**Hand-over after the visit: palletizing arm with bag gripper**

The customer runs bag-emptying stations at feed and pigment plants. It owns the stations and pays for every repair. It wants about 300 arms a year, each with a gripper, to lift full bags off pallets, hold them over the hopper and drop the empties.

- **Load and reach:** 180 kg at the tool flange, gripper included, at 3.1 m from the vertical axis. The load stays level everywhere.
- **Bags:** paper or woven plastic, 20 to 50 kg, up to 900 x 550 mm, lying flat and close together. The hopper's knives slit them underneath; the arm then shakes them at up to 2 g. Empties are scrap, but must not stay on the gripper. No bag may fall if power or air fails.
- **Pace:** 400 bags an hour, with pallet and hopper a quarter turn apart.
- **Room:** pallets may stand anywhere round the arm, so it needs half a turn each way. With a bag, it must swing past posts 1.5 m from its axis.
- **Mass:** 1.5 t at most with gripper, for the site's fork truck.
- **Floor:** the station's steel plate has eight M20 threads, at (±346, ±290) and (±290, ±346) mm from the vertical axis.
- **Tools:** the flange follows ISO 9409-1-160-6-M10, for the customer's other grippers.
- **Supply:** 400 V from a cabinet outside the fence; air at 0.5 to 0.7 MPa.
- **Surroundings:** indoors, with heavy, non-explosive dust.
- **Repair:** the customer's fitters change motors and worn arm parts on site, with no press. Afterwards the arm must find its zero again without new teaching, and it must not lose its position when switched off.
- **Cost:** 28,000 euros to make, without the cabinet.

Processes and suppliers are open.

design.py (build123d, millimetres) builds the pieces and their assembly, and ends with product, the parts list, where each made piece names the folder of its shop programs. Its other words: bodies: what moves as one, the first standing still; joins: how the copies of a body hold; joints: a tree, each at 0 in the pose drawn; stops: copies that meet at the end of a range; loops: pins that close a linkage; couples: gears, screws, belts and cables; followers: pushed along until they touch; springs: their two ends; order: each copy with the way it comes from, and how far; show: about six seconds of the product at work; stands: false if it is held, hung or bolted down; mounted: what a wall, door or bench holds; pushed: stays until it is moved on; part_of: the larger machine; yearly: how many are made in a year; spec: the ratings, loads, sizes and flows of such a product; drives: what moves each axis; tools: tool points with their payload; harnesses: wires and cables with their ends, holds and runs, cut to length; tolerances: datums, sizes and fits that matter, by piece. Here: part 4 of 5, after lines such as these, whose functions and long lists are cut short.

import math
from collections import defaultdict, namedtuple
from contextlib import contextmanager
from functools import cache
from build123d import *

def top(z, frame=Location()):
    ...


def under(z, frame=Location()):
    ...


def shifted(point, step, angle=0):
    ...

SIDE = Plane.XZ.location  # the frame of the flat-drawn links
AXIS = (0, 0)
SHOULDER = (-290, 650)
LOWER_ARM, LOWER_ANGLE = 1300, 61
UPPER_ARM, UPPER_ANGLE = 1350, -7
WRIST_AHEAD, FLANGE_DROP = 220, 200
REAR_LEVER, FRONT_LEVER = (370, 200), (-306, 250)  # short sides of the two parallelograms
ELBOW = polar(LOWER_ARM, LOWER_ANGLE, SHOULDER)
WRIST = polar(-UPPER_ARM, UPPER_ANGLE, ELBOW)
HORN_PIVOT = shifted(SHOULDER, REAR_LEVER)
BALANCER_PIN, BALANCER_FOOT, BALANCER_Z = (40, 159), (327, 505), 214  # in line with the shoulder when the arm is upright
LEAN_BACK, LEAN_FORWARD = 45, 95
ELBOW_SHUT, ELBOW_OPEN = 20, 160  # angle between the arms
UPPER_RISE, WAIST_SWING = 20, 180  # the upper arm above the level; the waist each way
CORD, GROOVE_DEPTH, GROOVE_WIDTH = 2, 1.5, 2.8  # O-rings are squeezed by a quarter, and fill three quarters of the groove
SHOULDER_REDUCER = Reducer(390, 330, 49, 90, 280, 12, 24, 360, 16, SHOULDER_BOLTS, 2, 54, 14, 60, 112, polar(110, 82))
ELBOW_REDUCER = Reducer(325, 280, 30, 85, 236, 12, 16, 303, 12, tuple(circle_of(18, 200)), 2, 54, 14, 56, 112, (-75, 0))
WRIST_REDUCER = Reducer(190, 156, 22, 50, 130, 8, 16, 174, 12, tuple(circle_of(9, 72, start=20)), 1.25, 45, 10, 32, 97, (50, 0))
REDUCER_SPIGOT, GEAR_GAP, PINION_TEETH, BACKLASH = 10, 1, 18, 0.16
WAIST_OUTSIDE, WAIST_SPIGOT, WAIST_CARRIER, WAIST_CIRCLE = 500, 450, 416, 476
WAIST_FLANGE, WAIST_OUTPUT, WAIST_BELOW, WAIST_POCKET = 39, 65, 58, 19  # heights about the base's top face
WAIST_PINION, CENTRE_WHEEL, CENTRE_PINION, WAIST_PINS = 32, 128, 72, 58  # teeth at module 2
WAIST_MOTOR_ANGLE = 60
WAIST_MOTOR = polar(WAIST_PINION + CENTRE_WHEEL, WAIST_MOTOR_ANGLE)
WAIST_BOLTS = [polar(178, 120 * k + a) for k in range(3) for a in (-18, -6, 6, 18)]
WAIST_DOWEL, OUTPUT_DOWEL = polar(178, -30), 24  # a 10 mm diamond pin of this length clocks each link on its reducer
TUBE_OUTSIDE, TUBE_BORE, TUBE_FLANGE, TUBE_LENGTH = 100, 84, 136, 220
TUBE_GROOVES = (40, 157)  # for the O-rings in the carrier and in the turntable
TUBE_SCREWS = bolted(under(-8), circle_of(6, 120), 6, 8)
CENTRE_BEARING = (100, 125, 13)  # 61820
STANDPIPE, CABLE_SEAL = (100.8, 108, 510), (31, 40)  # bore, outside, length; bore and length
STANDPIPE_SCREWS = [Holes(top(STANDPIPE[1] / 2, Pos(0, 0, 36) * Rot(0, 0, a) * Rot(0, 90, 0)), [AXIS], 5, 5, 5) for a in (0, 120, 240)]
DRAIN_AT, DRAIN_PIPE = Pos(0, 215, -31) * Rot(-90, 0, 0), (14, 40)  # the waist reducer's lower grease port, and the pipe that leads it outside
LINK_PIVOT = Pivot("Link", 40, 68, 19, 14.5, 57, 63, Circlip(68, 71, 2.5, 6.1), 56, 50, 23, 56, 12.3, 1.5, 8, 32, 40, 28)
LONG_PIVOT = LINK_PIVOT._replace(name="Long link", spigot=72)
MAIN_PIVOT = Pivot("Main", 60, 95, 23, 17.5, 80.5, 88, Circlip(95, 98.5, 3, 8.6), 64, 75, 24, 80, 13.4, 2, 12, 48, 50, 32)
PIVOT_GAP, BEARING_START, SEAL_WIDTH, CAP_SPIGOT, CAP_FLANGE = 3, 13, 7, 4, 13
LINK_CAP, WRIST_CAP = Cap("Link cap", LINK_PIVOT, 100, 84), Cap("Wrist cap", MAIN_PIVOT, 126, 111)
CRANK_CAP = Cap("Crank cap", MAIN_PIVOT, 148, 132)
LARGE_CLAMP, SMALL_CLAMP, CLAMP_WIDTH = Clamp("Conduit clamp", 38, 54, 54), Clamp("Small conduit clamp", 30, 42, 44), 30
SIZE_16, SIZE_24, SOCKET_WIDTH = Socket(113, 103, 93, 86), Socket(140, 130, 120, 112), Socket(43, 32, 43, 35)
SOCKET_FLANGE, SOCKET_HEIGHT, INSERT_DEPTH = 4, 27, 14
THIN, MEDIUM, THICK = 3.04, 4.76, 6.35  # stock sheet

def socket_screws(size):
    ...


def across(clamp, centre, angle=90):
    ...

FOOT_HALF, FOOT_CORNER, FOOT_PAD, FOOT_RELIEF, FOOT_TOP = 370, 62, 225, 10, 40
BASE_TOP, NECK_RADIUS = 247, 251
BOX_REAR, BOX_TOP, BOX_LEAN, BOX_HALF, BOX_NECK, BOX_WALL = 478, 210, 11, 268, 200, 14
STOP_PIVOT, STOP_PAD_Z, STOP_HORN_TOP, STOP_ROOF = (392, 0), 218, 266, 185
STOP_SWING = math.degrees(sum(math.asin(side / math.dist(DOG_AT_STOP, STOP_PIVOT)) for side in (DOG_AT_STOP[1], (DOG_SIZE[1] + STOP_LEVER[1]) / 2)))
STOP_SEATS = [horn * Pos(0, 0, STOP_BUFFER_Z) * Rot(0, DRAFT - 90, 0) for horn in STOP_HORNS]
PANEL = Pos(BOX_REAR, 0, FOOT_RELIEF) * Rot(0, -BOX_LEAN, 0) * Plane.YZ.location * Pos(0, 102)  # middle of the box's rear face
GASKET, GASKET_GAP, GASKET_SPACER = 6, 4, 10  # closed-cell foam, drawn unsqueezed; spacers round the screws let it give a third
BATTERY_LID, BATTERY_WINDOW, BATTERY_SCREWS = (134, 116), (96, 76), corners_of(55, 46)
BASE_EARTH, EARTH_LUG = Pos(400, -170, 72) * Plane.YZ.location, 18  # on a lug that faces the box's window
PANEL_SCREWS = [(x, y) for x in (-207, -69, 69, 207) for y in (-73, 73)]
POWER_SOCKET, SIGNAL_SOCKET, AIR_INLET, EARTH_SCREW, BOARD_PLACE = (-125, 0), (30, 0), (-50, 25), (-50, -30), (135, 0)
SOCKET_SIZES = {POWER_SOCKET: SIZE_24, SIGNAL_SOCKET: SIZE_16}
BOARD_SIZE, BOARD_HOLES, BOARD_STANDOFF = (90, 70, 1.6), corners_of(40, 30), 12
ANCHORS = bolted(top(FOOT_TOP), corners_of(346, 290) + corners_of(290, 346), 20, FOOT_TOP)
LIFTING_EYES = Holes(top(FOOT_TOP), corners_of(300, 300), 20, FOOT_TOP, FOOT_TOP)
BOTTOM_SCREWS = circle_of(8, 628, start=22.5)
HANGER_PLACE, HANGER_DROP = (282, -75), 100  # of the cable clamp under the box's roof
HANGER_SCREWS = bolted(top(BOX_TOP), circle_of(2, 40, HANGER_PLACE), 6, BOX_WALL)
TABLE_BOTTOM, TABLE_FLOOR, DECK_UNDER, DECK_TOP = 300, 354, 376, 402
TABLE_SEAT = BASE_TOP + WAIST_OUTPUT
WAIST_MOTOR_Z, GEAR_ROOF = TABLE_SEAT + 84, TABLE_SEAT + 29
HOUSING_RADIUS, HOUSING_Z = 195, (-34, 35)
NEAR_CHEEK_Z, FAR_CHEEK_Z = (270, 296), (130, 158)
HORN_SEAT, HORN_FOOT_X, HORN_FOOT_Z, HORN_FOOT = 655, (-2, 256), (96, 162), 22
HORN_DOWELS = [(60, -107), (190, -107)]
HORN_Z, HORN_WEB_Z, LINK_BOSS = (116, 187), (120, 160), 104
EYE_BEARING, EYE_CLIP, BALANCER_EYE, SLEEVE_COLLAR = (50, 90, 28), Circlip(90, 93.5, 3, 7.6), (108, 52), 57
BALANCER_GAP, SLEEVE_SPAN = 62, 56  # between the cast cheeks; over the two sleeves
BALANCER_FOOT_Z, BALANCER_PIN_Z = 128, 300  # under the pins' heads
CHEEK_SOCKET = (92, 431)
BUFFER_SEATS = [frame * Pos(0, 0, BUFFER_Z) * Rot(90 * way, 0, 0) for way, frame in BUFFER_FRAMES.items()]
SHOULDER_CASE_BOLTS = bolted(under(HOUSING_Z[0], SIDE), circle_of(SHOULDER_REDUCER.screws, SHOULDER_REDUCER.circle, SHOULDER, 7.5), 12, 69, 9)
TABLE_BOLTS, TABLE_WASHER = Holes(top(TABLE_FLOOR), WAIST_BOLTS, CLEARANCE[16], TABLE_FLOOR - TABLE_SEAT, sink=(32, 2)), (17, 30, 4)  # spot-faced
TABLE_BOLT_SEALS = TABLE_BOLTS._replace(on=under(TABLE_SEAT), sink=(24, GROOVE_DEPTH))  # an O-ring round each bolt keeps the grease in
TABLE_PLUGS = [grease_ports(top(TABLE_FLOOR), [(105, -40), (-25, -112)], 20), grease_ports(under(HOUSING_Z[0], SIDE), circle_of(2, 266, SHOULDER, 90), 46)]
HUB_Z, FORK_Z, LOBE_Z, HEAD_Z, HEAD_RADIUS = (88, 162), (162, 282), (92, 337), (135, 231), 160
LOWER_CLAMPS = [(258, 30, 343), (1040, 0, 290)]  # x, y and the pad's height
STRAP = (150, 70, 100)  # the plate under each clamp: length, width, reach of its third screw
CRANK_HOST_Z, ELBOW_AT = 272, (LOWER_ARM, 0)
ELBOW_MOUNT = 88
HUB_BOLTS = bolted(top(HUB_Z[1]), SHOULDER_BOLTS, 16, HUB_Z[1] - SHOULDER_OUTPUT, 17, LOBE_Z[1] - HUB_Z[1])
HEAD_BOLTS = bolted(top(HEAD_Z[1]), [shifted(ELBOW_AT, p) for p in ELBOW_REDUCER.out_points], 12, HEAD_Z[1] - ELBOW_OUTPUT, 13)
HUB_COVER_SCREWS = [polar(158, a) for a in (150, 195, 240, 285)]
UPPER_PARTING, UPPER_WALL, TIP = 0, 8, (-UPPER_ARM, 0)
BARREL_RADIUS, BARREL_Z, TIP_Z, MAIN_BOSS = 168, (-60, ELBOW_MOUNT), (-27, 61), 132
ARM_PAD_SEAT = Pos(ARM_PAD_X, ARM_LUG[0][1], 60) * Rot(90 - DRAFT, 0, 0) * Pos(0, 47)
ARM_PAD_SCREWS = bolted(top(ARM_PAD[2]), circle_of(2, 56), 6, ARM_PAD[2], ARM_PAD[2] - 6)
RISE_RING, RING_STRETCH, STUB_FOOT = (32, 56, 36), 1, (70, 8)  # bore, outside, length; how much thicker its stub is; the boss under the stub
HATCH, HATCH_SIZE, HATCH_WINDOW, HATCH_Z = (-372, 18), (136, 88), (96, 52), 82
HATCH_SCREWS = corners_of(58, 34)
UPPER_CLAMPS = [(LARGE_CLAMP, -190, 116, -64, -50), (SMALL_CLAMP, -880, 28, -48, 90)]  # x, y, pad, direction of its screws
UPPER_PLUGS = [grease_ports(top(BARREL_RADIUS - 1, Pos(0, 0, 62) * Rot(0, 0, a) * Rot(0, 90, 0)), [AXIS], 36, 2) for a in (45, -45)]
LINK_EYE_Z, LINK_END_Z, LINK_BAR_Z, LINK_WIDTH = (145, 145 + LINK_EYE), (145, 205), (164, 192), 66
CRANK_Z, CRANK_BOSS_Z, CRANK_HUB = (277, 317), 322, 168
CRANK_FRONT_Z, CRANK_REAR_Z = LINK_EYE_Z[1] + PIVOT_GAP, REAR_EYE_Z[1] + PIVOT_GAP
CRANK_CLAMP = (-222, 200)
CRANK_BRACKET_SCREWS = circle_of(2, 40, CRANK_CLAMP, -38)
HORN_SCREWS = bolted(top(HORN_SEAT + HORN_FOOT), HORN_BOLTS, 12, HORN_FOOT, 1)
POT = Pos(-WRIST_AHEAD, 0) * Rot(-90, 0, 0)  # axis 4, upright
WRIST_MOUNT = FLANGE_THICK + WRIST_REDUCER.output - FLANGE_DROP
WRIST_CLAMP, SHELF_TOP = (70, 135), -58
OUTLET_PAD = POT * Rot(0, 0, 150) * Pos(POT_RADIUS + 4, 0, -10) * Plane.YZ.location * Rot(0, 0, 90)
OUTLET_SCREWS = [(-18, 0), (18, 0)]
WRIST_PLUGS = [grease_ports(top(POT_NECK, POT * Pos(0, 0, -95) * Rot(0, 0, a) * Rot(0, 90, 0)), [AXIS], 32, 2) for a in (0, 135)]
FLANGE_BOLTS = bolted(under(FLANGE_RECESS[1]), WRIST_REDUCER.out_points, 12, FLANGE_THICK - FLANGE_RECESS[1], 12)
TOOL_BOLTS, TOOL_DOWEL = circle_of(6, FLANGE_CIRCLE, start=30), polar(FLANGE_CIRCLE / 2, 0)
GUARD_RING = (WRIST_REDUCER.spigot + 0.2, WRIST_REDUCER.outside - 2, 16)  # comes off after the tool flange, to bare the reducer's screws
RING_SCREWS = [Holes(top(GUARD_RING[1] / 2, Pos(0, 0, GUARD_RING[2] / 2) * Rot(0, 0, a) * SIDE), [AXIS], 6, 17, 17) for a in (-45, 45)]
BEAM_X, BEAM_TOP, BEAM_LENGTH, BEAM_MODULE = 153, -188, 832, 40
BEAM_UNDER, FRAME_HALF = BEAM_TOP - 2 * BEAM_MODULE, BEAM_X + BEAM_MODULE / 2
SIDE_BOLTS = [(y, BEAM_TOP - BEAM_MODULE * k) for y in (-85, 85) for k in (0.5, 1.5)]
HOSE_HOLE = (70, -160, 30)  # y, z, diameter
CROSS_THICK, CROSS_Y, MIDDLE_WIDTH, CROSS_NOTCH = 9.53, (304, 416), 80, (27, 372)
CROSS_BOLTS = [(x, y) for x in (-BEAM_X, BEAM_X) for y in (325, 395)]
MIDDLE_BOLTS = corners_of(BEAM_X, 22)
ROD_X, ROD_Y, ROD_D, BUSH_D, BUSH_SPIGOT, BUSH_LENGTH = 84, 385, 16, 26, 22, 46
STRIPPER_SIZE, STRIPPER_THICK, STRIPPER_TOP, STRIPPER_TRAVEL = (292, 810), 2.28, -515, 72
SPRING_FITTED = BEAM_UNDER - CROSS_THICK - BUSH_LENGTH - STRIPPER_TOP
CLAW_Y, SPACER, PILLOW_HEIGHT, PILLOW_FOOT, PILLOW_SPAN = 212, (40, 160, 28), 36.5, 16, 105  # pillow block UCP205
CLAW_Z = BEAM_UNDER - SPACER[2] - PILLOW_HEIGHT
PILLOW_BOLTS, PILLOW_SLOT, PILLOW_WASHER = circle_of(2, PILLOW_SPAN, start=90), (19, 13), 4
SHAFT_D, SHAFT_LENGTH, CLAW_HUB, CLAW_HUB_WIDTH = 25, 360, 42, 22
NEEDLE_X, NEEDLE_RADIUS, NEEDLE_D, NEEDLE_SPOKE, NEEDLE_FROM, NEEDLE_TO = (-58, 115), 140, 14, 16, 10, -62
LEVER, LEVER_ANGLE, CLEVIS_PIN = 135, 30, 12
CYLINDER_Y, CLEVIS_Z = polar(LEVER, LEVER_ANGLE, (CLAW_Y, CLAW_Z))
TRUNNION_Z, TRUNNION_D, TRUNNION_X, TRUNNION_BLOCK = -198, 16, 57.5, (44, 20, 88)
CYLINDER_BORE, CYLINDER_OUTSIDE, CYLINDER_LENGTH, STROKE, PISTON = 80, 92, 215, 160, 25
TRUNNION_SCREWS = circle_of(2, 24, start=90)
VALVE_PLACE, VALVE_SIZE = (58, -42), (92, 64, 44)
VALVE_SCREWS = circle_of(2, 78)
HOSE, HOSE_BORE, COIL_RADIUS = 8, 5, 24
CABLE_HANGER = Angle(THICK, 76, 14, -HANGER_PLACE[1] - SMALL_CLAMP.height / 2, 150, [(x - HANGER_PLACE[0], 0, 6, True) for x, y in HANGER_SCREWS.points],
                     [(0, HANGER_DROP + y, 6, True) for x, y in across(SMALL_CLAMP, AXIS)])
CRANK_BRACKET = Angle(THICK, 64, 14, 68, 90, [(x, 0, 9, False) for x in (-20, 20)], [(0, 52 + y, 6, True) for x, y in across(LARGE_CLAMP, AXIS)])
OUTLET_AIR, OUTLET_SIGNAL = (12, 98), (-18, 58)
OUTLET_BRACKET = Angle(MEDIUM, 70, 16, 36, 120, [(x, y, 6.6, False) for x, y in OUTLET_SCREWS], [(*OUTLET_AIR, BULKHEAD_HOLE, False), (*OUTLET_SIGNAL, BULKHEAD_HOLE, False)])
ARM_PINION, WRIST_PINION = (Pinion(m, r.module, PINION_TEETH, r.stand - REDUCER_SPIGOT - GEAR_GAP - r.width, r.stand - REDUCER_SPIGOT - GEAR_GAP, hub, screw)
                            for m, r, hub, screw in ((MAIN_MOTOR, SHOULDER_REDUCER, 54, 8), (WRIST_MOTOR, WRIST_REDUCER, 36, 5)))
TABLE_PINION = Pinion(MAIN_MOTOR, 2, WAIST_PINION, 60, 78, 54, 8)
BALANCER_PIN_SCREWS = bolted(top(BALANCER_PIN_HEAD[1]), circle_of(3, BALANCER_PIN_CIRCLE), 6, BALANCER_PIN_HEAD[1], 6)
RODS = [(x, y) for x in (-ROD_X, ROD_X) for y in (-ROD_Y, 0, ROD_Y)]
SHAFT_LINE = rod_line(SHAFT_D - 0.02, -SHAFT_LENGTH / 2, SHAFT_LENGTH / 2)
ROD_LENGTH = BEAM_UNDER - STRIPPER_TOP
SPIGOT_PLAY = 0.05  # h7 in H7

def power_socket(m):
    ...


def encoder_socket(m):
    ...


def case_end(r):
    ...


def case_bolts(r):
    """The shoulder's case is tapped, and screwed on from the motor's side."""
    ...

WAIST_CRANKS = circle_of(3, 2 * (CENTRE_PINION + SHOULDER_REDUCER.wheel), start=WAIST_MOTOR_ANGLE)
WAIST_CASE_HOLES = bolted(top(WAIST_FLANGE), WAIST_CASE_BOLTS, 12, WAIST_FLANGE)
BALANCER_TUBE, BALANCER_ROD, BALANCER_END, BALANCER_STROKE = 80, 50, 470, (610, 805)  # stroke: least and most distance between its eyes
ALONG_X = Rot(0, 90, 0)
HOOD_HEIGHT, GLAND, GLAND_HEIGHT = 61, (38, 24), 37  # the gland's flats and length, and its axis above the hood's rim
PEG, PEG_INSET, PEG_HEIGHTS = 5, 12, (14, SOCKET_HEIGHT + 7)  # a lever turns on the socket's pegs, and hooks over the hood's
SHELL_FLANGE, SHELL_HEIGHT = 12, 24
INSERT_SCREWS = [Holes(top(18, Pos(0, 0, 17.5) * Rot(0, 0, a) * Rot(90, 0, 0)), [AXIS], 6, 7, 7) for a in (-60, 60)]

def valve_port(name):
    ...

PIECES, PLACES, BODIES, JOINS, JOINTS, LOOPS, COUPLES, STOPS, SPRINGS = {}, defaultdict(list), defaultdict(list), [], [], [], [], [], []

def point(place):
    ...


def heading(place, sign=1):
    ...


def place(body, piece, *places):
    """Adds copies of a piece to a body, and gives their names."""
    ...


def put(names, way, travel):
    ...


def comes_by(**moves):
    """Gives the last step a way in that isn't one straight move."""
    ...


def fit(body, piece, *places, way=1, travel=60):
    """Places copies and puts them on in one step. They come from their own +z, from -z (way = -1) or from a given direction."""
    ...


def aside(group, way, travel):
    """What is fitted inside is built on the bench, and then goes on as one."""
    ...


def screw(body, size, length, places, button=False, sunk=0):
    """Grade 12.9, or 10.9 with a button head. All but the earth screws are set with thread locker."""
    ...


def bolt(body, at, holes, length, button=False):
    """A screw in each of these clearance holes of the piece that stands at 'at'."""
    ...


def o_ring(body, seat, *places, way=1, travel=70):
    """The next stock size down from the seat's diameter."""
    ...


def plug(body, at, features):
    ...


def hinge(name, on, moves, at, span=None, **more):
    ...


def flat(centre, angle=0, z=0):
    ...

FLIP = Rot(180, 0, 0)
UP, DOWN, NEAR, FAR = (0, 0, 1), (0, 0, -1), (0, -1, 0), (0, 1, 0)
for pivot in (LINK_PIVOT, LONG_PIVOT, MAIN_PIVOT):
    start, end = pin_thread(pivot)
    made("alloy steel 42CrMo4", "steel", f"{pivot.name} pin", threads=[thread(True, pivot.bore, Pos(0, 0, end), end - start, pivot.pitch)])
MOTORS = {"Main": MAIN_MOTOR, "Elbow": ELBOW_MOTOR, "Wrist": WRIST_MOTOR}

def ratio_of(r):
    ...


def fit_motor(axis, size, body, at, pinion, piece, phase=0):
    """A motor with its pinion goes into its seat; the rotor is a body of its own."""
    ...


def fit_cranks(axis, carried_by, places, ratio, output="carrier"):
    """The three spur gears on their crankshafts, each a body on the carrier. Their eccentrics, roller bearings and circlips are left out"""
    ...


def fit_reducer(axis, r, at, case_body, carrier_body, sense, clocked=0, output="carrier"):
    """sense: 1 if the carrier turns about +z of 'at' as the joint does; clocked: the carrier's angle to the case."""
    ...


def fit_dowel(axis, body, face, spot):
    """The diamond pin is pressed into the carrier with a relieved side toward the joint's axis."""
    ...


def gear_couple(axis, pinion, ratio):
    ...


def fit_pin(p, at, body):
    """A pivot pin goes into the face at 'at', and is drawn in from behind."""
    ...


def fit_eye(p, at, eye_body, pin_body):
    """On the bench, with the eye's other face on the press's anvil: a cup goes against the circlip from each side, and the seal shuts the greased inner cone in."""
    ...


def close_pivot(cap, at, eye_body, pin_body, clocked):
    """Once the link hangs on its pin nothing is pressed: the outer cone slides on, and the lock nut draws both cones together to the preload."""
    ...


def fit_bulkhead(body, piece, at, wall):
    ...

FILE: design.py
def fit_clamp(body, clamp, at, reach=6):
    """A conduit clamp, with the conduit along x of 'at' and screws that reach at least so far under it. Gives the harness's hold there."""
    name = fit(body, clamp.name, at)
    screw(body, 6, 5 * math.ceil((clamp.height + reach) / 5), [at * Pos(*p, clamp.height) for p in across(clamp, AXIS)])
    middle = at * Pos(0, 0, clamp.height / 2) * ALONG_X
    return {"by": name, "at": point(middle), "along": heading(middle)}


def fit_levers(body, size, at, *gripped):
    for side in (at, at * Rot(0, 0, 180)):
        lever = fit(body, "Locking lever", side * Pos(size.body / 2 - PEG_INSET, 0), way=heading(side * ALONG_X), travel=25)
        JOINS.extend([lever, copy, "snap"] for copy in gripped)


def leg_of(a, x, height, inside=False):
    """A place on the leg of a bent bracket, with z out of it."""
    return top(a.thick - a.reach, SIDE).at(x, height) if inside else under(-a.reach, SIDE).at(x, height)


# ---- base and waist
HERE = Pos()
HANGER_AT, STOP_AT = Pos(*HANGER_PLACE, BOX_TOP - BOX_WALL) * Rot(0, 180, 0), Pos(*STOP_PIVOT, STOP_PAD_Z) * Rot(0, 0, 180)
with aside("base", UP, 60):
    fit("base", "Base", HERE)
    with aside("cable hanger", DOWN, 260):
        fit("base", "Cable hanger", HANGER_AT)
        BASE_HOLD = fit_clamp("base", SMALL_CLAMP, HANGER_AT * leg_of(CABLE_HANGER, 0, HANGER_DROP))
    comes_by(path=[[-HANGER_PLACE[0], 0, 0], [0, 0, 260]])
    bolt("base", HERE, HANGER_SCREWS, 20)
    fit("base", "Bottom cover", under(FOOT_RELIEF).at())
    screw("base", 6, 10, [under(FOOT_RELIEF - THIN).at(*p) for p in BOTTOM_SCREWS], button=True)
fit("base", "Anchor bolt", *[ANCHORS.on.at(*p) for p in ANCHORS.points])  # they go 30 mm on into the floor plate, and are drawn down to it only
fit("base", "Eye bolt", *[LIFTING_EYES.on.at(x, y) * Rot(0, 0, -40 if x < 0 else 40) for x, y in LIFTING_EYES.points])
STOP_BUFFERS = [fit("base", "Buffer", seat, travel=20) for seat in STOP_SEATS]
fit("waist stop", "Stop lever", STOP_AT, travel=80)
JOINS.append([fit("base", "Stop pin", STOP_AT, travel=120), "Base-1", "press"])
WAIST_AT, TUBE_AT = Pos(0, 0, BASE_TOP), Pos(0, 0, BASE_TOP - WAIST_BELOW)
with aside("waist reducer", UP, 120):
    put(place("base", "Waist reducer case", WAIST_AT) + place("turntable", "Waist reducer carrier", WAIST_AT)
        + place("base", "Waist output seal", WAIST_AT * under(WAIST_FLANGE).at()) + place("base", "Waist lower seal", WAIST_AT * Pos(0, 0, 4 - WAIST_BELOW))
        + fit_cranks("waist", "turntable", [Pos(*c, TABLE_SEAT - WAIST_POCKET + GEAR_GAP) * Rot(0, 0, WAIST_MOTOR_ANGLE + 120 * k + 180 / SHOULDER_REDUCER.wheel) * FLIP
                                            for k, c in enumerate(WAIST_CRANKS)], WAIST_PINS), UP, 0)
    with aside("cable tube", DOWN, TUBE_LENGTH + 20):
        fit("turntable", "Cable tube", TUBE_AT)
        o_ring("turntable", TUBE_OUTSIDE - 2 * GROOVE_DEPTH, TUBE_AT * Pos(0, 0, TUBE_GROOVES[0]), travel=TUBE_LENGTH)
    bolt("turntable", TUBE_AT, TUBE_SCREWS, 16)
    o_ring("base", WAIST_SPIGOT - 2 * GROOVE_DEPTH, WAIST_AT * Pos(0, 0, -REDUCER_SPIGOT / 2), way=-1)
    o_ring("turntable", WAIST_CARRIER - 10 - CORD, Pos(0, 0, TABLE_SEAT - GROOVE_DEPTH + CORD / 2))
    fit_dowel("waist", "turntable", top(TABLE_SEAT), WAIST_DOWEL)
bolt("base", WAIST_AT, WAIST_CASE_HOLES, 60)
fit("base", "Drain pipe", WAIST_AT * DRAIN_AT)
fit("base", "Grease plug", WAIST_AT * DRAIN_AT * Pos(0, 0, DRAIN_PIPE[1] + 4), travel=20)
CENTRE_AT = Pos(0, 0, TABLE_SEAT - WAIST_POCKET + 3) * Rot(0, 0, WAIST_MOTOR_ANGLE)
with aside("centre gear", UP, 130):
    fit("centre gear", "Centre gear", CENTRE_AT)
    for z in (CENTRE_BEARING[2], 0):
        rings = place("centre gear", "Centre bearing outer", CENTRE_AT * Pos(0, 0, z)) + place("turntable", "Centre bearing inner", CENTRE_AT * Pos(0, 0, z))
        put(rings, DOWN, 40)
        JOINS.append([rings[0], "Centre gear-1", "press"])
fit("turntable", "Bearing spacer", CENTRE_AT * Pos(0, 0, 2 * CENTRE_BEARING[2]), travel=100)
o_ring("turntable", TUBE_OUTSIDE - 2 * GROOVE_DEPTH, TUBE_AT * Pos(0, 0, TUBE_GROOVES[1]), travel=80)
o_ring("turntable", TABLE_BOLT_SEALS.sink[0] - 2 * CORD, *[Pos(*p, TABLE_SEAT + CORD / 2) for p in WAIST_BOLTS])
fit("turntable", "Turntable", HERE, travel=150)
WASHERS = [TABLE_BOLTS.on.at(*p, -TABLE_BOLTS.sink[1]) for p in WAIST_BOLTS]
fit("turntable", "Table washer", *WASHERS)
screw("turntable", 16, 70, [at * Pos(0, 0, TABLE_WASHER[2]) for at in WASHERS])
plug("turntable", HERE, TABLE_PLUGS)
PIPE_AT = Pos(0, 0, TABLE_FLOOR)
fit("turntable", "Standpipe", PIPE_AT, travel=STANDPIPE[2])
for hole in STANDPIPE_SCREWS:
    fit("turntable", "Pipe screw", PIPE_AT * hole.on._replace(z=TUBE_OUTSIDE / 2 + 6).at(), travel=12)
PIPE_HOLD = {"by": fit("turntable", "Cable seal", PIPE_AT * Pos(0, 0, STANDPIPE[2])), "at": point(PIPE_AT * Pos(0, 0, STANDPIPE[2] - CABLE_SEAL[1] / 2)), "along": list(UP)}
JOINS.append([PIPE_HOLD["by"], "Standpipe-1", "press"])
hinge("waist", "base", "turntable", WAIST_AT, [-WAIST_SWING, WAIST_SWING])
hinge("waist stop", "base", "waist stop", STOP_AT, [round(way * STOP_SWING, 1) for way in (-1, 1)])
STOPS += [{"joint": "waist stop", "at": at, "between": ["Stop lever-1", buffer]} for at, buffer in zip(JOINTS[-1]["range"], STOP_BUFFERS)]
WAIST_MOTOR_AT = Pos(*WAIST_MOTOR, WAIST_MOTOR_Z) * Rot(0, 0, WAIST_MOTOR_ANGLE - 90) * FLIP
fit_motor("waist", "Main", "turntable", WAIST_MOTOR_AT, TABLE_PINION, "Waist pinion", 180 / WAIST_PINION)
hinge("centre gear", "turntable", "centre gear", CENTRE_AT)
COUPLES += [{"follows": "centre gear", "drive": "waist", "ratio": WAIST_PINS * SHOULDER_REDUCER.wheel / CENTRE_PINION,
             "between": ["Centre gear-1", "Waist reducer carrier-1"], "unit": True},
            {"follows": "waist rotor", "drive": "centre gear", "ratio": CENTRE_WHEEL / WAIST_PINION, "between": ["Waist pinion-1", "Centre gear-1"]}]
CHEEK_AT = flat(CHEEK_SOCKET, 0, NEAR_CHEEK_Z[1])
HOOD_AT, SHELL_AT = CHEEK_AT * Pos(0, 0, SOCKET_HEIGHT), flat(CHEEK_SOCKET, 0, NEAR_CHEEK_Z[0]) * FLIP
ARM_SOCKET = fit("turntable", "Panel socket", CHEEK_AT)
BACK_SHELL = fit("turntable", "Back shell", SHELL_AT)
comes_by(path=[[0, 10, 0], [0, 0, 250]])
screw("turntable", 4, 40, [CHEEK_AT * Pos(*c, SOCKET_FLANGE) for c in socket_screws(SIZE_16)])

# ---- shoulder
LOWER_AT, SHOULDER_AT = flat(SHOULDER, LOWER_ANGLE), flat(SHOULDER, 0, HOUSING_Z[1])
SHOULDER_MOTOR_AT = SHOULDER_AT * Pos(0, 0, -SHOULDER_REDUCER.stand)
hinge("shoulder", "turntable", "lower arm", SHOULDER_AT, [90 - LEAN_BACK - LOWER_ANGLE, 90 + LEAN_FORWARD - LOWER_ANGLE])
fit_reducer("shoulder", SHOULDER_REDUCER, SHOULDER_AT, "turntable", "lower arm", 1, LOWER_ANGLE)
bolt("turntable", HERE, SHOULDER_CASE_BOLTS, 80)
gear_couple("shoulder", fit_motor("shoulder", "Main", "turntable", SHOULDER_MOTOR_AT, ARM_PINION, "Arm pinion", LOWER_ANGLE), ratio_of(SHOULDER_REDUCER))
for seat in BUFFER_SEATS:
    fit("turntable", "Buffer", seat, travel=20)
for dowel in fit("turntable", "Horn dowel", *[Pos(*p, HORN_SEAT - 15) for p in HORN_DOWELS]):
    JOINS.append([dowel, "Turntable-1", "press"])
fit("turntable", "Horn", HERE)
bolt("turntable", HERE, HORN_SCREWS, 40)
fit("lower arm", "Lower arm", LOWER_AT, travel=350)
bolt("lower arm", LOWER_AT, HUB_BOLTS, 45)
COVER_AT = LOWER_AT * Pos(0, 0, HUB_Z[1])
fit("lower arm", "Hub cover", COVER_AT)
comes_by(path=[[0, -30, 0], [0, 0, -50], [-330, 0, -70], [0, -200, 0]])
screw("lower arm", 6, 10, [COVER_AT * Pos(*p, THIN) for p in HUB_COVER_SCREWS], button=True)

# ---- connector plate
PLATE_AT = PANEL * Pos(0, 0, GASKET_GAP)
PLATE_OUT = PLATE_AT * Pos(0, 0, THICK)
BATTERY_AT = PLATE_OUT * Pos(*BOARD_PLACE)
BOARD_AT = BATTERY_AT * under(GASKET_GAP - BOARD_STANDOFF).at()
PANEL_SOCKETS = [PLATE_OUT * Pos(*s) * Rot(0, 0, 90) for s in (POWER_SOCKET, SIGNAL_SOCKET)]
fit("base", "Earth washer", BASE_EARTH, travel=100)  # both earth points are masked from the paint
screw("base", 6, 12, [BASE_EARTH * Pos(0, 0, 1.6)], sunk=80)
fit("base", "Panel gasket", PANEL)
fit("base", "Gasket spacer", *[PANEL * Pos(*p) for p in PANEL_SCREWS])
with aside("connector plate", heading(PANEL), 90):
    fit("base", "Connector plate", PLATE_AT)
    BASE_SOCKETS = [fit("base", piece, at) for piece, at in zip(("Power socket", "Signal socket"), PANEL_SOCKETS)]
    for socket, size, at in zip(BASE_SOCKETS, SOCKET_SIZES.values(), PANEL_SOCKETS):
        screw("base", 4, 10, [at * Pos(*c, SOCKET_FLANGE) for c in socket_screws(size)])
        fit_levers("base", size, at, socket)
    fit_bulkhead("base", "Air union", PLATE_OUT * Pos(*AIR_INLET), THICK)
    fit("base", "Earth washer", PLATE_AT * under(0).at(*EARTH_SCREW))
    screw("base", 6, 8, [PLATE_AT * under(-1.6).at(*EARTH_SCREW)])
screw("base", 6, 20, [PLATE_OUT * Pos(*p) for p in PANEL_SCREWS])
fit("base", "Battery gasket", BATTERY_AT)
fit("base", "Gasket spacer", *[BATTERY_AT * Pos(*p) for p in BATTERY_SCREWS])
with aside("battery cover", heading(PANEL), 90):
    fit("base", "Battery cover", BATTERY_AT * Pos(0, 0, GASKET_GAP))
    fit("base", "Board spacer", *[BOARD_AT * Pos(*p, -BOARD_STANDOFF) for p in BOARD_HOLES])
    fit("base", "Battery board", BOARD_AT)
    screw("base", 3, 6, [BOARD_AT * Pos(*p, BOARD_SIZE[2]) for p in BOARD_HOLES])
screw("base", 6, 16, [BATTERY_AT * Pos(*p, GASKET_GAP + MEDIUM) for p in BATTERY_SCREWS])

# ---- balancer; it is fitted empty, and then charged through its filling block
PIN_AT = shifted(SHOULDER, BALANCER_PIN, LOWER_ANGLE)
BALANCER_LENGTH = math.dist(PIN_AT, BALANCER_FOOT)
BALANCER_ANGLE = math.degrees(math.atan2(PIN_AT[1] - BALANCER_FOOT[1], PIN_AT[0] - BALANCER_FOOT[0]))
FOOT_AT, ROD_AT = flat(BALANCER_FOOT, BALANCER_ANGLE, BALANCER_Z), flat(PIN_AT, BALANCER_ANGLE, BALANCER_Z)
with aside("balancer", heading(FOOT_AT * ALONG_X, -1), 900):
    put(place("balancer cylinder", "Balancer cylinder", FOOT_AT) + place("balancer rod", "Balancer rod", ROD_AT), UP, 0)
    for body, host, at in (("balancer cylinder", "turntable", FOOT_AT), ("balancer rod", "lower arm", ROD_AT)):
        eye, seat = body.capitalize() + "-1", at * Pos(0, 0, -EYE_BEARING[2] / 2)
        outer, inner = place(body, "Eye bearing outer", seat) + place(host, "Eye bearing inner", seat)
        put([outer, inner], NEAR, 60)
        JOINS += [[outer, eye, "press"], [fit(body, "Eye circlip", seat * Pos(0, 0, EYE_BEARING[2])), eye, "snap"]]
        for side in (HERE, FLIP):
            JOINS.append([fit(host, "Eye sleeve", at * side * Pos(0, 0, -SLEEVE_SPAN / 2), way=-1), inner, "press"])
comes_by(turn={"at": point(ROD_AT), "axis": NEAR, "angle": 11}, path=[heading(FOOT_AT * Rot(0, 0, 11) * ALONG_X, -950)])
for body, at in (("turntable", under(BALANCER_FOOT_Z, SIDE).at(*BALANCER_FOOT)), ("lower arm", LOWER_AT * Pos(*BALANCER_PIN, BALANCER_PIN_Z))):
    fit(body, "Balancer pin", at, travel=200)
    bolt(body, at, BALANCER_PIN_SCREWS, 12)
JOINS.append([fit("lower arm", "Sealing cap", LOWER_AT * Pos(*BALANCER_PIN, LOBE_Z[1] - 1)), "Lower arm-1", "press"])
# From the upright arm to its full lean the gas shrinks from 1.28 to 0.97 L, and its push rises from 24 to 32 kN.
hinge("balancer swing", "turntable", "balancer cylinder", FOOT_AT)
hinge("balancer stroke", "balancer cylinder", "balancer rod", FOOT_AT * ALONG_X, [round(d - BALANCER_LENGTH, 2) for d in BALANCER_STROKE], type="slide")
LOOPS.append({"between": ["balancer rod", "lower arm"], "at": point(ROD_AT), "axis": NEAR})

# ---- elbow; it shuts fully until the lower arm leans 40 degrees forward, and opens fully from 50. The controller ties the two ranges together: it keeps the
# gripper off the floor, and the upper arm between 110 degrees below the level and UPPER_RISE above it, where the buffer ring on the upper link backs it up.
UPPER_AT, ELBOW_DRIVE_AT = flat(ELBOW, UPPER_ANGLE), flat(ELBOW, UPPER_ANGLE, ELBOW_MOUNT)
ELBOW_MOTOR_AT = ELBOW_DRIVE_AT * Pos(0, 0, -ELBOW_REDUCER.stand) * Rot(0, 0, 180)
BETWEEN_ARMS = LOWER_ANGLE - UPPER_ANGLE
hinge("elbow", "lower arm", "upper arm", ELBOW_DRIVE_AT, [BETWEEN_ARMS - ELBOW_OPEN, BETWEEN_ARMS - ELBOW_SHUT], after={"shoulder": 70})
CRANK_PIN = flat(ELBOW, LOWER_ANGLE, CRANK_HOST_Z)
fit_pin(MAIN_PIVOT, CRANK_PIN, "lower arm")
with aside("upper arm", FAR, 250):
    fit("upper arm", "Upper arm", UPPER_AT)
    fit_reducer("elbow", ELBOW_REDUCER, ELBOW_DRIVE_AT, "upper arm", "lower arm", -1, BETWEEN_ARMS, "case")
    bolt("upper arm", ELBOW_DRIVE_AT, case_bolts(ELBOW_REDUCER), 50)
    gear_couple("elbow", fit_motor("elbow", "Elbow", "upper arm", ELBOW_MOTOR_AT, ARM_PINION, "Arm pinion", BETWEEN_ARMS), -ratio_of(ELBOW_REDUCER))
    plug("upper arm", UPPER_AT, UPPER_PLUGS)
    fit("upper arm", "Buffer pad", UPPER_AT * ARM_PAD_SEAT, travel=20)
    bolt("upper arm", UPPER_AT * ARM_PAD_SEAT, ARM_PAD_SCREWS, 16)
    fit("upper arm", "Arm cover", UPPER_AT * Pos(*HATCH, HATCH_Z))
    screw("upper arm", 6, 10, [UPPER_AT * Pos(*shifted(HATCH, p), HATCH_Z + THIN) for p in HATCH_SCREWS], button=True)
bolt("lower arm", LOWER_AT, HEAD_BOLTS, 65)

# ---- wrist
WRIST_AT, LINK_AT = flat(WRIST), flat(shifted(ELBOW, FRONT_LEVER), UPPER_ANGLE)
WRIST_PIN, LEVER_PIN = flat(WRIST, UPPER_ANGLE, TIP_Z[1]), LINK_AT * under(LINK_END_Z[0]).at(*TIP)
FLANGE_DRIVE_AT, TOOL_AT = WRIST_AT * under(WRIST_MOUNT, POT).at(), WRIST_AT * POT * Pos(0, 0, -FLANGE_DROP)
FLANGE_MOTOR_AT = FLANGE_DRIVE_AT * Pos(0, 0, -WRIST_REDUCER.stand) * Rot(0, 0, -90)
OUTLET_AT, GUARD_AT = WRIST_AT * OUTLET_PAD, FLANGE_DRIVE_AT * Pos(0, 0, case_end(WRIST_REDUCER) - GUARD_RING[2])
hinge("wrist pivot", "upper arm", "wrist", WRIST_PIN)
hinge("flange", "wrist", "gripper", TOOL_AT, [-360, 360])
fit_pin(MAIN_PIVOT, WRIST_PIN, "upper arm")

with aside("wrist", NEAR, 400):
    fit("wrist", "Wrist", WRIST_AT)
    fit_eye(MAIN_PIVOT, WRIST_PIN, "wrist", "upper arm")
    fit_eye(LINK_PIVOT, LEVER_PIN, "wrist", "upper link")
    fit_reducer("flange", WRIST_REDUCER, FLANGE_DRIVE_AT, "wrist", "gripper", -1)
    bolt("wrist", FLANGE_DRIVE_AT, case_bolts(WRIST_REDUCER), 35)
    fit("wrist", "Guard ring", GUARD_AT)
    for hole in RING_SCREWS:
        fit("wrist", "Ring screw", GUARD_AT * hole.on._replace(z=(WRIST_REDUCER.spigot - SPIGOT_PLAY) / 2 + 12).at(), travel=25)
    gear_couple("flange", fit_motor("flange", "Wrist", "wrist", FLANGE_MOTOR_AT, WRIST_PINION, "Wrist pinion", 90), -ratio_of(WRIST_REDUCER))
    plug("wrist", WRIST_AT, WRIST_PLUGS)
    fit("gripper", "Tool flange", TOOL_AT, way=-1)
    bolt("gripper", TOOL_AT, FLANGE_BOLTS, 25)
    fit("wrist", "Outlet bracket", OUTLET_AT)
    screw("wrist", 6, 16, [OUTLET_AT * Pos(*p, MEDIUM) for p in OUTLET_SCREWS])
    AIR_OUTLET, SIGNAL_OUTLET = (OUTLET_AT * leg_of(OUTLET_BRACKET, *p, inside=True) for p in (OUTLET_AIR, OUTLET_SIGNAL))
    fit_bulkhead("wrist", "Air union", AIR_OUTLET, MEDIUM)
    fit_bulkhead("wrist", "Signal coupler", SIGNAL_OUTLET, MEDIUM)
close_pivot(WRIST_CAP, WRIST_PIN, "wrist", "upper arm", -UPPER_ANGLE)

# ---- the two parallelograms that keep the wrist level
REAR_AT, CRANK_AT, HORN_PIN = flat(HORN_PIVOT, LOWER_ANGLE), flat(ELBOW), flat(HORN_PIVOT, 0, HORN_Z[1])
REAR_PIN, FRONT_PIN = CRANK_AT * under(CRANK_REAR_Z).at(*REAR_LEVER), CRANK_AT * under(CRANK_FRONT_Z).at(*FRONT_LEVER)
with aside("upper link", NEAR, 200):
    fit("upper link", "Upper link", LINK_AT)
    fit_eye(LINK_PIVOT, FRONT_PIN, "upper link", "bell crank")
    fit_pin(LINK_PIVOT, LEVER_PIN, "upper link")
close_pivot(LINK_CAP, LEVER_PIN, "wrist", "upper link", UPPER_ANGLE)
fit_pin(LINK_PIVOT, HORN_PIN, "turntable")
with aside("rear link", NEAR, 200):
    fit("rear link", "Rear link", REAR_AT)
    fit_eye(LINK_PIVOT, HORN_PIN, "rear link", "turntable")
    fit_eye(LINK_PIVOT, REAR_PIN, "rear link", "bell crank")
close_pivot(LINK_CAP, HORN_PIN, "rear link", "turntable", LOWER_ANGLE)
with aside("bell crank", NEAR, 250):
    fit("bell crank", "Bell crank", CRANK_AT)
    fit_eye(MAIN_PIVOT, CRANK_PIN, "bell crank", "lower arm")
    fit_pin(LINK_PIVOT, REAR_PIN, "bell crank")
    fit_pin(LONG_PIVOT, FRONT_PIN, "bell crank")
close_pivot(CRANK_CAP, CRANK_PIN, "bell crank", "lower arm", -LOWER_ANGLE)
close_pivot(LINK_CAP, REAR_PIN, "rear link", "bell crank", -LOWER_ANGLE)
STOP_CAP_AT = close_pivot(LINK_CAP._replace(name="Stop cap"), FRONT_PIN, "upper link", "bell crank", -UPPER_ANGLE)
JOINS.append([fit("upper link", "Buffer ring", STOP_CAP_AT * Pos(0, 0, CAP_FLANGE + STUB_FOOT[1]), travel=45), "Stop cap-1", "press"])
hinge("rear link", "turntable", "rear link", HORN_PIN)
hinge("bell crank", "lower arm", "bell crank", CRANK_PIN)
hinge("upper link", "bell crank", "upper link", FRONT_PIN)
LOOPS += [{"between": ["rear link", "bell crank"], "at": point(REAR_PIN), "axis": NEAR}, {"between": ["upper link", "wrist"], "at": point(LEVER_PIN), "axis": NEAR}]

# ---- conduit clamps
LOWER_HOLDS = []
for (x, y, z), turn in zip(LOWER_CLAMPS, (0, 180)):
    strap = LOWER_AT * Pos(x, y, z) * Rot(0, 0, turn)
    fit("lower arm", "Clamp strap", strap)
    screw("lower arm", 6, 16, [strap * Pos(STRAP[2], 0, MEDIUM)], button=True)
    LOWER_HOLDS.append(fit_clamp("lower arm", LARGE_CLAMP, LOWER_AT * Pos(x, y, z + MEDIUM), MEDIUM + 8))
CRANK_BRACKET_AT = CRANK_AT * Pos(*CRANK_CLAMP, CRANK_Z[1]) * Rot(0, 0, -38)
fit("bell crank", "Crank bracket", CRANK_BRACKET_AT)
screw("bell crank", 8, 16, [CRANK_AT * Pos(*p, CRANK_Z[1] + THICK) for p in CRANK_BRACKET_SCREWS], button=True)
CRANK_HOLD = fit_clamp("bell crank", LARGE_CLAMP, CRANK_BRACKET_AT * leg_of(CRANK_BRACKET, 0, 52, inside=True))
UPPER_HOLDS = [fit_clamp("upper arm", clamp, UPPER_AT * Pos(x, y, z) * Rot(0, 0, angle + 90) * FLIP, 8) for clamp, x, y, z, angle in UPPER_CLAMPS]
WRIST_HOLD = fit_clamp("wrist", SMALL_CLAMP, WRIST_AT * POT * Pos(*WRIST_CLAMP, SHELF_TOP))
fit("turntable", "Plug hood", HOOD_AT)
fit_levers("turntable", SIZE_16, CHEEK_AT, ARM_SOCKET, "Plug hood-1")

# ---- gripper
JOINS.append([fit("gripper", "Tool dowel", TOOL_AT * Pos(*TOOL_DOWEL, -8.5), way=-1), "Tool flange-1", "press"])  # m6 in H7, with retaining compound
with aside("adapter", DOWN, 60):
    fit("gripper", "Adapter channel", TOOL_AT)
    for way in (-1, 1):
        side = fit("gripper", "Adapter side", TOOL_AT * Pos(way * (FRAME_HALF + THICK / 2) - THICK / 2, 0) * Plane.YZ.location, way=way)
        JOINS.append([side, "Adapter channel-1", "weld"])  # MIG fillets inside
    fit("gripper", "Tool pilot", TOOL_AT)
screw("gripper", 10, 20, [TOOL_AT * under(-THICK).at(*p) for p in TOOL_BOLTS])
ENDS = [TOOL_AT, TOOL_AT * Rot(0, 0, 180)]  # the far and the near half are alike
for end in ENDS:
    outside = [end * top(FRAME_HALF, Plane.YZ.location).at(*p) for p in SIDE_BOLTS]
    below = sorted(way * y for way in (-1, 1) for y in (*{y for x, y in CROSS_BOLTS}, MIDDLE_BOLTS[0][1], CLAW_Y - PILLOW_SPAN / 2, CLAW_Y + PILLOW_SPAN / 2))
    with aside(f"beam {len(PLACES['Beam']) + 1}", DOWN, 120):
        fit("gripper", "Beam", end * Pos(BEAM_X, BEAM_LENGTH / 2, BEAM_TOP - BEAM_MODULE) * SIDE)
        fit("gripper", "Slot nut", *outside, *[end * under(BEAM_UNDER).at(BEAM_X, y) * Rot(0, 0, 90) for y in below], way=NEAR, travel=BEAM_LENGTH + 20)
    screw("gripper", 8, 18, [at * Pos(0, 0, THICK) for at in outside])


def fit_bushes(plate, at, y):
    for bush in fit("gripper", "Guide bush", *[at * Pos(x, y, 0) for x in (-ROD_X, ROD_X)], way=-1):
        JOINS.append([bush, plate, "press"])


def fit_hub(claw, piece, shaft, x, angle):
    hub = shaft * Pos(0, 0, x) * Rot(0, 0, angle)
    fit(claw, piece, hub, way=-1 if x < 0 else 1, travel=210)
    screw(claw, 10, 55, [hub * Rot(-90, 0, 0) * Pos(0, 0, CLAW_HUB / 2)])
    fit(claw, "Stop nut", hub * Rot(90, 0, 0) * Pos(0, 0, CLAW_HUB / 2), travel=20)


MIDDLE_AT = TOOL_AT * Pos(0, 0, BEAM_UNDER - CROSS_THICK)
with aside("middle plate", DOWN, 60):
    fit_bushes(fit("gripper", "Middle plate", MIDDLE_AT), MIDDLE_AT, 0)
screw("gripper", 8, 20, [MIDDLE_AT * under(0).at(*p) for p in MIDDLE_BOLTS])
CYLINDERS = [end * Pos(0, CYLINDER_Y, TRUNNION_Z) for end in ENDS]
for k, (end, cylinder) in enumerate(zip(ENDS, CYLINDERS), 1):
    plate, shaft, claw = end * Pos(0, 0, BEAM_UNDER - CROSS_THICK), end * Pos(0, CLAW_Y, CLAW_Z) * Plane.YZ.location, f"claw {k}"
    clevis = end * Pos(21, CYLINDER_Y, CLEVIS_Z) * ALONG_X
    fit("gripper", "Pillow spacer", *[end * Pos(x, CLAW_Y, BEAM_UNDER - SPACER[2]) for x in (-BEAM_X, BEAM_X)], way=-1)
    with aside(claw, DOWN, 450):
        fit(claw, "Claw shaft", shaft)
        fit_hub(claw, "Claw lever", shaft, 0, LEVER_ANGLE)
        put(place(f"cylinder {k}", "Cylinder barrel", cylinder) + place(f"piston {k}", "Cylinder rod", cylinder), UP, 60)
        pin = fit(f"piston {k}", "Clevis pin", clevis, travel=50)
        JOINS.append([fit(f"piston {k}", "Clevis clip", clevis * Pos(0, 0, -43.33) * Rot(0, 0, 180), way=DOWN, travel=25), pin, "snap"])
        for way in (-1, 1):
            block = fit("gripper", "Trunnion block", end * Pos(way * TRUNNION_X, CYLINDER_Y, BEAM_UNDER), way=heading(shaft, way), travel=30)
            JOINS.append([fit("gripper", "Trunnion bush", cylinder * Rot(0, 90 * way, 0) * Pos(0, 0, TRUNNION_X - TRUNNION_BLOCK[1] / 2), travel=30), block, "press"])
        with aside(f"end plate {k}", heading(end * SIDE, -1), 150):
            fit_bushes(fit("gripper", "End plate", plate), plate, ROD_Y)
        screw("gripper", 8, 25, [plate * under(0).at(*shifted((x, CYLINDER_Y), p)) for x in (-TRUNNION_X, TRUNNION_X) for p in TRUNNION_SCREWS])
        for x in NEEDLE_X:
            fit_hub(claw, "Needle", shaft, x, NEEDLE_FROM)
        for at in (shaft * Pos(0, 0, BEAM_X), shaft * Rot(0, 180, 0) * Pos(0, 0, BEAM_X)):
            put(place("gripper", "Pillow housing", at) + place(claw, "Pillow insert", at), heading(at), 60)
            for hole in INSERT_SCREWS:
                fit(claw, "Set screw", at * hole.on._replace(z=SHAFT_LINE[1][0] + 6).at(), travel=15)
    feet = [end * under(BEAM_UNDER - SPACER[2] - PILLOW_FOOT).at(*shifted((x, CLAW_Y), p)) for x in (-BEAM_X, BEAM_X) for p in PILLOW_BOLTS]
    fit("gripper", "Pillow washer", *feet)
    screw("gripper", 8, 60, [at * Pos(0, 0, PILLOW_WASHER) for at in feet])
    screw("gripper", 8, 20, [plate * under(0).at(*p) for p in CROSS_BOLTS])
    hinge(claw, "gripper", claw, shaft)
    hinge(f"cylinder {k}", "gripper", f"cylinder {k}", cylinder * ALONG_X)
    hinge(f"grip {k}", f"cylinder {k}", f"piston {k}", cylinder * FLIP, [0, STROKE], type="slide")
    LOOPS.append({"between": [f"piston {k}", claw], "at": point(clevis * Pos(0, 0, -21)), "axis": heading(clevis)})
    STOPS += [{"joint": f"grip {k}", "at": at, "between": [f"Cylinder rod-{k}", f"Cylinder barrel-{k}"]} for at in (0, STROKE)]
ROD_FEET = [TOOL_AT * Pos(x, y, STRIPPER_TOP) for x, y in RODS]
with aside("stripper", DOWN, 280):  # the rods' lower screws are tightened last, with the plate pushed up, which lines the rods up with their bushes
    fit("stripper", "Stripper plate", TOOL_AT * Pos(0, 0, STRIPPER_TOP - STRIPPER_THICK))
    fit("stripper", "Guide rod", *ROD_FEET)
    screw("stripper", 8, 16, [at * under(-STRIPPER_THICK).at() for at in ROD_FEET], button=True)
    fit("stripper", "Stop sleeve", *ROD_FEET, travel=340)
    for spring, at in zip(fit("stripper", "Stripper spring", *ROD_FEET, travel=340), ROD_FEET):
        SPRINGS.append({"copy": spring, "from": ["stripper", point(at)], "to": ["gripper", point(at * Pos(0, 0, SPRING_FITTED))]})
fit("stripper", "Stop washer", *[at * Pos(0, 0, ROD_LENGTH) for at in ROD_FEET], travel=20)
screw("stripper", 8, 16, [at * Pos(0, 0, ROD_LENGTH + 2) for at in ROD_FEET], button=True)
hinge("stripper", "gripper", "stripper", ROD_FEET[1], [0, STRIPPER_TRAVEL], type="slide", holds_by="load")
STOPS += [{"joint": "stripper", "at": at, "between": [copy, "Guide bush-1"]} for at, copy in ((0, "Stop washer-2"), (STRIPPER_TRAVEL, "Stop sleeve-2"))]
VALVE_AT = TOOL_AT * Pos(-FRAME_HALF - THICK, *VALVE_PLACE) * Rot(0, 0, 180) * Plane.YZ.location
GROMMET_AT = TOOL_AT * Pos(-FRAME_HALF - THICK / 2, *HOSE_HOLE[:2]) * ALONG_X
GROMMET = fit("gripper", "Grommet", GROMMET_AT, way=-1)
fit("gripper", "Valve terminal", VALVE_AT)
screw("gripper", 5, 50, [VALVE_AT * Pos(*p, VALVE_SIZE[2]) for p in VALVE_SCREWS])

HOSE_ENDS = AIR_OUTLET * Pos(0, 0, 24), VALVE_AT * valve_port("P")
SPRINGS.append({"copy": fit("gripper", "Spiral hose", TOOL_AT, way=(-1, 0, 0), travel=120), "from": ["wrist", point(HOSE_ENDS[0])], "to": ["gripper", point(HOSE_ENDS[1])]})

# ================================================================ wiring
# The cabinet stands apart, outside the cell's fence; its stop circuit cuts the four drives and drops the brakes. It feeds, through the base's two sockets and air union:
#   drive 1         400 V, 17 A (43 A peak)   waist motor, by cores of 6 mm2; each drive is fused, and limits its current to these figures
#   drive 2         400 V, 23 A (59 A peak)   shoulder motor, by cores of 6 mm2
#   drive 3         400 V, 20 A (50 A peak)   elbow motor, by cores of 6 mm2, and on the arm a 6 x 4 screened cable
#   drive 4         400 V, 6.5 A (17 A peak)  flange motor, by cores of 1.5 mm2, and on the arm a 6 x 1 screened cable
#   brake outputs   24 V, 1.2 A each          two cores of each motor cable
#   encoder inputs  5 V, 0.15 A each, RS-485  position and winding temperature; screened pairs, unbroken from socket to socket, each screen on a contact of its own
#   battery board   3.6 V, 0.3 mA             keeps the turn counters; it joins the encoder cables at the signal socket's contacts
#   tool I/O        24 V, 0.5 A               two valve outputs, two reed switches and the pressure switch; 8 x 0.25 to the valve terminal
#   air             0.5 to 0.7 MPa            8 mm hose to the valve terminal
# Base, tube and standpipe screen the single cores. On the arm a motor cable's screen lies on a spare contact of its module, and on the shell of the motor's plug.
CORE_COLOURS = ["white", "brown", "green", "yellow", "grey", "pink", "blue", "red"]  # DIN 47100


def cable(kind, ends, nets, colours, amps, pins=(1, 1)):
    """pins: for each end the pin of the first core, or the pins of all."""
    start, finish = (range(p, p + len(nets)) if isinstance(p, int) else p for p in pins)
    return {"kind": kind, "from": ends[0], "to": ends[1], "cores": [[net, str(a), str(b), *rest] for net, a, b, *rest in zip(nets, start, finish, colours, amps)]}


def module(number, earth):
    """Where a motor cable's cores lie in a socket: phases and brake on this CD module, and PE on the given contact."""
    u, v, w, plus, minus = range(7 * number - 6, 7 * number - 1)
    return u, v, earth, plus, minus, w


MOTOR_AMPS, MOTOR_COLOURS = {1: 17, 2: 23, 3: 20, 4: 6.5}, ["brown", "black", "green-yellow", "red", "blue", "grey"]


def motor_cores(axis):
    amps = MOTOR_AMPS[axis]
    return [f"U{axis}", f"V{axis}", "PE", f"BRAKE{axis}_P", f"BRAKE{axis}_N", f"W{axis}"], MOTOR_COLOURS, [amps, amps, 0, 1.2, 1.2, amps]


def motor_cable(axis, ends, pins):
    return cable(f"6x{1 if axis == 4 else 4} screened robot cable", ends, *motor_cores(axis), pins)


def motor_wires(axis, to, pins):
    """Through the waist a motor has loose single cores, which bear several times the twist of a sheathed cable."""
    size = lambda net: 0.75 if "BRAKE" in net else 1.5 if axis == 4 else 6
    return [[net, f"power.{start}", f"{to}.{finish}", f"{size(net)} mm2 flex 600 V {colour}", amps]
            for start, finish, net, colour, amps in zip(module(axis, 28 + axis), pins, *motor_cores(axis))]


def encoder_cable(axis, ends, pins):
    return cable("7x0.25 screened twisted-pair robot cable", ends, [f"5V_{axis}", "GND", f"SD{axis}_P", f"SD{axis}_N", "VBAT", "GND", "SCREEN"],
                 CORE_COLOURS[:6] + ["black"], [0.15, 0.15] + [0.01] * 4 + [0], pins)


def tool_cable(ends, pins=(1, 1), kind="robot cable"):
    return cable(f"8x0.25 {kind}", ends, ["+24V", "0V", "GRIP", "RELEASE", "SHUT1", "SHUT2", "AIR_OK", "SPARE"], CORE_COLOURS, [0.5, 0.5] + [0.1] * 6, pins)


def hose(start, finish, colour="blue"):
    return {"kind": f"{colour} PU hose 8x5", "d": HOSE, "from": start, "to": finish}


def end(on, by, at, **more):
    return {"on": on, "by": by, "at": point(at), "out": heading(at), **more}


def multipole(on, drawn, at, pins, amps):
    """amps: of its largest contacts."""
    return end(on, f"heavy-duty {pins}", at, drawn=drawn, amps=amps, fitted_in_place=True, keyed="coding pins")


def motor_ends(axis, size, copy, at, **angled):
    m = MOTORS[size]
    return {f"M{axis}": end(f"{size} motor stator-{copy}", f"M{m.plug} 6", at * power_socket(m), keyed="coded insert", **angled),
            f"E{axis}": end(f"{size} motor encoder-{copy}", "M17 8", at * encoder_socket(m), keyed="coded insert", **angled)}


def breakout(at, along):
    return {"at": at, "along": along}


def covered(cover, *via):
    return {"via": list(via), "cover": cover}


BEHIND_SOCKET, BEHIND_BULKHEAD = under(-INSERT_DEPTH).at(), under(-16).at()
ARM_PINS = {"M3": module(1, 40), "M4": module(2, 41), "E3": 15, "E4": 22, "tool": 29}  # 40 and 41 are the PE terminals of the modules' frame
POWER_EARTH = 35  # the PE terminal of the power socket's frame, which makes first and breaks last
BASE_HARNESS = {
    "name": "Base", "after": "@shoulder motor",
    "ends": {"power": multipole("Connector plate-1", BASE_SOCKETS[0], PANEL_SOCKETS[0] * BEHIND_SOCKET, POWER_EARTH, 40),
             "signal": multipole("Connector plate-1", BASE_SOCKETS[1], PANEL_SOCKETS[1] * BEHIND_SOCKET, 36, 10),
             "cheek": multipole(ARM_SOCKET, BACK_SHELL, SHELL_AT * Pos(0, 0, SHELL_HEIGHT + GLAND[1]), 41, 40),
             "air": end("Air union-1", "fitting", PLATE_OUT * Pos(*AIR_INLET) * BEHIND_BULKHEAD),
             "frame": end("Earth washer-1", "ring M6", BASE_EARTH * Pos(0, 0, 1.6) * Rot(-90, 0, 0), row=heading(BASE_EARTH)),
             "earth": end("Earth washer-2", "ring M6", PLATE_AT * Pos(*EARTH_SCREW, -1.6) * ALONG_X, row=heading(PLATE_AT, -1)),
             "battery": {"board": "Battery board-1", "ref": "J1"},
             **motor_ends(1, "Main", 1, WAIST_MOTOR_AT, exit=list(UP)), **motor_ends(2, "Main", 2, SHOULDER_MOTOR_AT)},
    "holds": {"base": BASE_HOLD, "pipe": PIPE_HOLD},
    "runs": [covered("ties", "power", 256, "base"), covered("ties", "signal", 225, "base"), ["air", 228, "base"], ["earth", 205, [425, -20, 60], [400, -70, 70], "power"],
             ["frame", 160, [395, -165, 140], [385, -135, 125], "power"], covered("twisted", "battery", 200, [375, 90, 110], "signal"),
             ["base", 1000, [150, 0, 85], [40, 0, 130], [0, 0, 260], [0, 0, 550], "pipe"],  # loose, so that each core twists on its own
             covered("conduit 16", "pipe", 610, [25, 8, 930], [100, 35, 960], [175, 62, 915], [198, 70, 800], "M1"),
             ["pipe", 440, [18, 12, 915], [75, 50, 935], [130, 88, 900], [145, 100, 820], "E1"],
             covered("conduit 16", "pipe", 670, [0, 25, 930], [10, 115, 955], [20, 210, 890], [25, 238, 770], [-10, 235, 672], "M2"),
             ["pipe", 660, [-5, 25, 915], [-20, 115, 915], [-55, 260, 800], [-95, 330, 685], "E2"],
             covered("sleeve", "pipe", 790, [22, -8, 930], [85, -30, 955], [145, -48, 905], [150, -45, 770], [120, -35, 600], [100, -68, 475], [94, -140, 434], "cheek")],
    "wires": [["PE", "power.34", "earth.1", "6 mm2 green-yellow"], ["PE", f"power.{POWER_EARTH}", "frame.1", "6 mm2 green-yellow"],
              *[wire for axis in (1, 2) for wire in motor_wires(axis, f"M{axis}", range(1, 7))],
              *[wire for axis in (3, 4) for wire in motor_wires(axis, "cheek", ARM_PINS[f"M{axis}"])],
              *[[net, f"battery.{2 * axis + k + 1}", f"signal.{7 * axis + k + 5}", f"AWG24 {CORE_COLOURS[k + 4]}", 0.01]
                for axis in range(4) for k, net in enumerate(("VBAT", "GND"))]],  # twin-crimped with the cables' cores in 0.5 mm2 contacts
    "cables": [*[encoder_cable(axis, ("signal", f"E{axis}" if axis < 3 else "cheek"), (7 * axis - 6, ARM_PINS.get(f"E{axis}", 1))) for axis in range(1, 5)],
               tool_cable(("signal", "cheek"), (29, ARM_PINS["tool"]), "screened robot cable"), hose("air", "cheek")]}
WIDE_CONDUIT, NARROW_CONDUIT = "white conduit 29", "white conduit 22"
ARM_HARNESS = {
    "name": "Arm",
    "ends": {"hood": multipole(ARM_SOCKET, "Plug hood-1", HOOD_AT * Pos(-SIZE_16.body / 2 - GLAND[1], 0, GLAND_HEIGHT) * Rot(0, -90, 0), 41, 40),
             **motor_ends(3, "Elbow", 1, ELBOW_MOTOR_AT, exit=heading(UPPER_AT * Rot(-90, 0, 0))), **motor_ends(4, "Wrist", 1, FLANGE_MOTOR_AT),
             "air": end("Air union-2", "fitting", AIR_OUTLET * BEHIND_BULKHEAD), "tool": end("Signal coupler-1", "M12 8", SIGNAL_OUTLET * BEHIND_BULKHEAD)},
    "holds": {"foot": LOWER_HOLDS[0], "head": LOWER_HOLDS[1], "crank": CRANK_HOLD, "root": UPPER_HOLDS[0], "beam": UPPER_HOLDS[1], "wrist": WRIST_HOLD},
    "runs": [covered(WIDE_CONDUIT, "hood", 860, [-85, -385, 405], [-165, -450, 490], [-215, -435, 710], "foot", 790, [20, -368, 1230], "head", 680,
                     [330, -365, 1680], [410, -385, 1790], [385, -385, 1910], [260, -378, 1955], "crank", 1100,  # a high arch, for the elbow's whole range
                     [60, -360, 2085], [80, -235, 2135], [160, -20, 2120], [285, 115, 2115], [325, 135, 2035], "root"),
             covered(NARROW_CONDUIT, "root", 765, [20, 105, 1865], [-150, 120, 1790], [-350, 95, 1850], "beam", 680,
                     [-700, 110, 1880], [-880, 145, 1800], [-1040, 140, 1880], "wrist"),
             ["root", 610, [70, 112, 1878], [5, 165, 1920], [40, 190, 2012], [145, 172, 2032], [215, 148, 1950], "M3"],
             ["root", 420, [105, 130, 1895], [100, 205, 1925], [180, 255, 1950], [255, 266, 1900], "E3"],
             ["wrist", 440, [-1270, 160, 1915], [-1310, 240, 1935], [-1240, 270, 1960], "M4"],
             ["wrist", 350, [-1260, 160, 1930], [-1275, 205, 2000], [-1230, 185, 2050], "E4"],
             ["wrist", 270, [-1270, 175, 1925], [-1345, 195, 1950], "air"], ["wrist", 215, [-1240, 180, 1910], [-1305, 205, 1920], "tool"]],
    "cables": [*[make(axis, ("hood", f"{to}{axis}"), (ARM_PINS[f"{to}{axis}"], 1)) for make, to in ((motor_cable, "M"), (encoder_cable, "E")) for axis in (3, 4)],
               tool_cable(("hood", "tool"), (ARM_PINS["tool"], 1)), hose("hood", "air")]}
TOOL_HARNESS = {  # hangs in a loop that is long enough for a full turn of the flange each way
    "name": "Tool lead",
    "ends": {"tool": end("Signal coupler-1", "M12 8", SIGNAL_OUTLET * Pos(0, 0, 18), exit=DOWN), "bus": end("Valve terminal-1", "M12 8", VALVE_AT * valve_port("bus"))},
    "runs": [["tool", 1000, [-1380, 110, 1840], [-1320, 190, 1810], [-1210, 270, 1800], [-1210, 380, 1800], [-1320, 385, 1805], [-1400, 240, 1825], [-1418, 125, 1845], "bus"]],
    "cables": [tool_cable(("tool", "bus"))]}
SENSOR_PINS = (1, 4)  # supply and input of a 3-pole M8 plug, IEC 61076-2-104
